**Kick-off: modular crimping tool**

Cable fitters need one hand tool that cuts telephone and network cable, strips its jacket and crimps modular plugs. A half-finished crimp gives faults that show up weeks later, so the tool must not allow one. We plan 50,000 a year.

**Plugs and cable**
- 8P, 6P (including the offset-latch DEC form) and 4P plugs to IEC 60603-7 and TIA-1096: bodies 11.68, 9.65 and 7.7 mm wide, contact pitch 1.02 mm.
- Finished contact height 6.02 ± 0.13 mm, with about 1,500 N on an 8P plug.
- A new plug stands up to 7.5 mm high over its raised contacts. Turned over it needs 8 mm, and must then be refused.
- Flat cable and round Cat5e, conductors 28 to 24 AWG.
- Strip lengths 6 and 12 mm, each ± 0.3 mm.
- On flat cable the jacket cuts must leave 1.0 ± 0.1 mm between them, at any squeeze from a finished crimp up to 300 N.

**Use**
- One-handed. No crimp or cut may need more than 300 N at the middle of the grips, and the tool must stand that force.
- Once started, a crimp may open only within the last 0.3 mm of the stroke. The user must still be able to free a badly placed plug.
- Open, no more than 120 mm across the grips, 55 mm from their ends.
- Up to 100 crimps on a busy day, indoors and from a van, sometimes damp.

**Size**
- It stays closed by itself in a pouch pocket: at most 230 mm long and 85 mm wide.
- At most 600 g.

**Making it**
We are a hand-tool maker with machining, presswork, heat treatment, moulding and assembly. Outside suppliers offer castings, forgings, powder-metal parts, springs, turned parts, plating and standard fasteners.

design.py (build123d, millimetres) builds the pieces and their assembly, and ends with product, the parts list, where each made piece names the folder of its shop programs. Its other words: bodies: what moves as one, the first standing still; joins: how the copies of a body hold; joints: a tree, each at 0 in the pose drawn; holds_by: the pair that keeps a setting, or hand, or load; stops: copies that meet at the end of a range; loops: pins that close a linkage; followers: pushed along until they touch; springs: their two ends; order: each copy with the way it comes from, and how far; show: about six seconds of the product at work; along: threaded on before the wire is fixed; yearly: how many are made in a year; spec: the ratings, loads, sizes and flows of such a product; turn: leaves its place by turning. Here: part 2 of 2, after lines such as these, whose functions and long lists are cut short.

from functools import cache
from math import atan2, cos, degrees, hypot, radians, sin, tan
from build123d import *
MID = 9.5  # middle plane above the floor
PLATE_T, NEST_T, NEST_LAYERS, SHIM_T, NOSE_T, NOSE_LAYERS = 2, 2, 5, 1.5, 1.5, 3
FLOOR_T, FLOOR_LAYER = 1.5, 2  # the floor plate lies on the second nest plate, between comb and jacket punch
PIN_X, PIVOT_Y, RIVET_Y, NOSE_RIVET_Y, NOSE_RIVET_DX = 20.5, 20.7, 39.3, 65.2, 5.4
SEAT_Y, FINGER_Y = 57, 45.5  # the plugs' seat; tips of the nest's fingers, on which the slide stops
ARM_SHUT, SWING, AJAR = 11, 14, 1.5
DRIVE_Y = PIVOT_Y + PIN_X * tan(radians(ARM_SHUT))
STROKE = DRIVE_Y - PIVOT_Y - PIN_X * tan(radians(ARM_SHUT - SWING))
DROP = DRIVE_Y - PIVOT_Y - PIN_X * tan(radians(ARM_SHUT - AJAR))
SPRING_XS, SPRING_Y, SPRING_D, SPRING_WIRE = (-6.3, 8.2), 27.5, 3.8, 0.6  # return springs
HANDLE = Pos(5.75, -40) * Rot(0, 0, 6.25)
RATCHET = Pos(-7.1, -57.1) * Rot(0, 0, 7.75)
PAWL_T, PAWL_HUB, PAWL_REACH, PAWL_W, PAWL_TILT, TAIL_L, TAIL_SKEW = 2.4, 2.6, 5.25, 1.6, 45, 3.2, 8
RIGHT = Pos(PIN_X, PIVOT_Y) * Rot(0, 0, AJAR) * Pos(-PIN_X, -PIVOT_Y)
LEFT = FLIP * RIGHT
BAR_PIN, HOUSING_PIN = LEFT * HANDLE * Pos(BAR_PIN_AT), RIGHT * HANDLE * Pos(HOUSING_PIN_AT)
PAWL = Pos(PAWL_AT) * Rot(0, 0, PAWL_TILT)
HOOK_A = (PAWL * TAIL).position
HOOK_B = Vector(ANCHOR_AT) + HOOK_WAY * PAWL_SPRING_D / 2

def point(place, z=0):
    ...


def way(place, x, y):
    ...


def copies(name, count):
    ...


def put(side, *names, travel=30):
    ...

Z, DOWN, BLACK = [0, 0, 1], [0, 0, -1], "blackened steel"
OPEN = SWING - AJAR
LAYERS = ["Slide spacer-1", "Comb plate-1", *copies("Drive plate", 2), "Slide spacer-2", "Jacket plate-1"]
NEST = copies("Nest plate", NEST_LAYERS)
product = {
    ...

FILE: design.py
    "bodies": {
        "head": ["Rear plate-1"],
        # The drive pin is free to turn in the slide, shut in between the head plates
        "slide": [*LAYERS, "Slide pin-1", "Short slide pin-1", "Drive pin-1", "Outer punch-1", "Punch screw-1"],
        "right handle": ["Lever-1", "Cheek-1", "Cheek rivet-1", "Cheek rivet-2", "Lever rivet-1", "Grip-1", "Grip pad-1", "Blade packer-1", "Stripper blade-1", "Cutter blade-1", "Blade nut-1", "Long blade screw-1", "Blade screw-1", "Ratchet pin-1"],
        "left handle": ["Lever-2", "Cheek-2", "Cheek rivet-3", "Cheek rivet-4", "Lever rivet-2", "Grip-2", "Grip pad-2", "Notched blade-1", "Anvil-1", "Blade nut-2", "Blade screw-2", "Ratchet pin-2"],
        "housing": ["Ratchet housing-1", "Anchor rivet-1", "Pawl spring-1"],
        "bar": ["Ratchet bar-1"],
        "pawl": ["Pawl-1", "Pawl shaft-1", "Knob-1", "Clip-1"],
    },

    "joins": [
        *[[pin, "Rear plate-1", "stake"] for pin in [*copies("Nose rivet", 2), *copies("Side rivet", 2), *copies("Pivot pin", 2), "Centre pin-1"]],
        *[[f"Cheek rivet-{k + 1}", f"Lever-{k // 2 + 1}", "stake"] for k in range(4)],
        ["Lever rivet-1", "Blade packer-1", "stake"], ["Lever rivet-2", "Anvil-1", "stake"],
        *[[pin, plate, "press"] for pin in ("Slide pin-1", "Short slide pin-1") for plate in LAYERS],
        *[join for k in (1, 2) for join in ([f"Ratchet pin-{k}", f"Lever-{k}", "press"], [f"Grip-{k}", f"Lever-{k}", "snap"], [f"Grip pad-{k}", f"Grip-{k}", "overmould"])],
        ["Knob-1", "Pawl shaft-1", "press"], ["Clip-1", "Pawl shaft-1", "snap"], ["Anchor rivet-1", "Ratchet housing-1", "stake"],
    ],
    "joints": [
        {"name": "squeeze", "type": "hinge", "on": "head", "moves": "right handle", "at": [PIN_X, PIVOT_Y, MID], "axis": Z, "range": [-AJAR, OPEN], "holds_by": ["Pawl-1", "Ratchet bar-1"]},
        {"name": "left pivot", "type": "hinge", "on": "head", "moves": "left handle", "at": [-PIN_X, PIVOT_Y, MID], "axis": DOWN},
        {"name": "stroke", "type": "slide", "on": "head", "moves": "slide", "at": [0, DRIVE_Y, MID], "axis": [0, 1, 0], "range": [DROP - STROKE, DROP]},
        {"name": "housing pivot", "type": "hinge", "on": "right handle", "moves": "housing", "at": point(HOUSING_PIN), "axis": Z},
        # The bar has no stops of its own: the handles' stops end its travel. It and the housing also have 0.2 of play on their pins
        {"name": "rack", "type": "slide", "on": "housing", "moves": "bar", "at": point(RATCHET * Pos(4.3, -10)), "axis": way(RATCHET, 0, 1), "range": [-4, 30]},
        {"name": "pawl", "type": "hinge", "on": "housing", "moves": "pawl", "at": point(RATCHET * PAWL), "axis": Z, "range": [-PAWL_TILT, 25]},
    ],
    "loops": [
        *[{"type": "slot", "between": [handle, "slide"], "at": [0, DRIVE_Y - DROP, MID], "axis": Z, "along": way(side * Rot(0, 0, -ARM_SHUT), 1, 0)}
          for handle, side in (("right handle", RIGHT), ("left handle", LEFT))],
        {"between": ["bar", "left handle"], "at": point(BAR_PIN), "axis": Z},
    ],
    "stops": [{"joint": "squeeze", "at": -AJAR, "between": ["Jacket plate-1", NEST[-1]]}, {"joint": "squeeze", "at": OPEN, "between": ["Drive plate-1", "Cable stop-1"]}],
    "followers": [{"joint": "pawl", "between": ["Pawl-1", "Ratchet bar-1"], "toward": -1}],
    "springs": [
        *[{"copy": f"Return spring-{k + 1}", "from": ["slide", [x, SPRING_Y - DROP, MID]], "to": ["head", [x, FINGER_Y, MID]]} for k, x in enumerate(SPRING_XS)],
        {"copy": "Pawl spring-1", "from": ["pawl", point(RATCHET * Pos(HOOK_A))], "to": ["housing", point(RATCHET * Pos(HOOK_B))]},
    ],
    "order": [
        # A gauge pin through the pivot holes lines up the cheeks while a lever's three rivets are set, all from outside
        {"group": "right lever", "steps": [{"put": ["Lever-1"]}, *put(Z, "Blade nut-1"), *put(way(RIGHT * HANDLE, 0, 1), "Cheek-1", travel=60), *put(Z, "Blade packer-1"),
                                           *put(DOWN, "Lever rivet-1", "Cheek rivet-1", "Cheek rivet-2")]},
        {"group": "left lever", "steps": [{"put": ["Lever-2"]}, *put(DOWN, "Blade nut-2"), *put(way(LEFT * HANDLE, 0, 1), "Cheek-2", travel=60), *put(DOWN, "Anvil-1"),
                                          *put(Z, "Lever rivet-2", "Cheek rivet-3", "Cheek rivet-4")]},
        # The comb plate lies on an anvil with a blind hole for each pin's end; the pins then locate the other layers, which are pressed on
        {"group": "slide", "steps": [{"put": ["Comb plate-1"]}, *put(Z, "Slide pin-1", "Short slide pin-1", *LAYERS[2:]), *put(DOWN, "Slide spacer-1"),
                                     *put([0, 1, 0], *copies("Return spring", 2))]},
        {"group": "ratchet", "steps": [
            {"put": ["Ratchet housing-1"]}, *put(way(RATCHET, 0, 1), "Ratchet bar-1", travel=55), *put(way(RATCHET * PAWL, 1, 0), "Pawl-1"), *put(way(RATCHET, 1, 0), "Pawl spring-1"),
            *put(Z, "Pawl shaft-1", "Knob-1", "Anchor rivet-1"), *put(way(RATCHET * PAWL * Rot(0, 0, 50), 0, 1), "Clip-1")]},
        *[{"group": f"grip {k}", "steps": [{"put": [f"Grip-{k}"]}, {"put": [f"Grip pad-{k}"], "from": [3 - 2 * k, 0, 0], "travel": 30}]} for k in (1, 2)],
        {"put": ["Rear plate-1"]},
        # A fixture holds the return springs squeezed and lines up the nest until the rivets are set; blades and release are set on gauges before the grips go on
        *put(Z, "Nest shim-1", *NEST[:FLOOR_LAYER], "Floor plate-1", *NEST[FLOOR_LAYER:]), *put([0, -1, 0], "@slide", travel=100),
        *put([0.3, -1, 0], "@right lever", travel=70), *put([-0.3, -1, 0], "@left lever", travel=70), *put(Z, "Drive pin-1", "Cable stop-1"),
        *put(Z, "Front plate-1", *copies("Nose plate", NOSE_LAYERS), *copies("Nose rivet", 2), *copies("Side rivet", 2), *copies("Pivot pin", 2), "Centre pin-1"),
        *put(Z, "Outer punch-1", "Punch screw-1", "Adapter-1", "Adapter screw-1"),
        *put([-0.05, -1, 0], "Cutter blade-1", "Stripper blade-1"), *put([0.05, -1, 0], "Notched blade-1"), *put(Z, "Long blade screw-1", "Blade screw-2"), *put(DOWN, "Blade screw-1"),
        {"put": ["@ratchet"], "turn": {"at": point(HOUSING_PIN), "axis": Z, "angle": -7.5}, "from": [0, -1, 0], "travel": 100}, *put(Z, *copies("Ratchet pin", 2)),
        *put(way(RIGHT * HANDLE, 0, -1), "@grip 1", travel=110), *put(way(LEFT * HANDLE, 0, -1), "@grip 2", travel=110),
    ],
    "spec": {"size": [75, 207, None], "grams": 480,
             "work": [{"drive": "squeeze", "by": "hand", "out": "stroke", "travel": 5, "newtons": 1500}],
             "loads": [{"joint": "squeeze", "newtons": 300}]},
    "show": [{"move": {"squeeze": -AJAR}, "seconds": 0.6}, {"move": {"squeeze": OPEN}, "seconds": 1.2}, {"move": {"squeeze": -AJAR}, "seconds": 2},
             {"move": {"squeeze": OPEN}, "seconds": 1}, {"move": {"squeeze": 0}, "seconds": 1.4}],
}
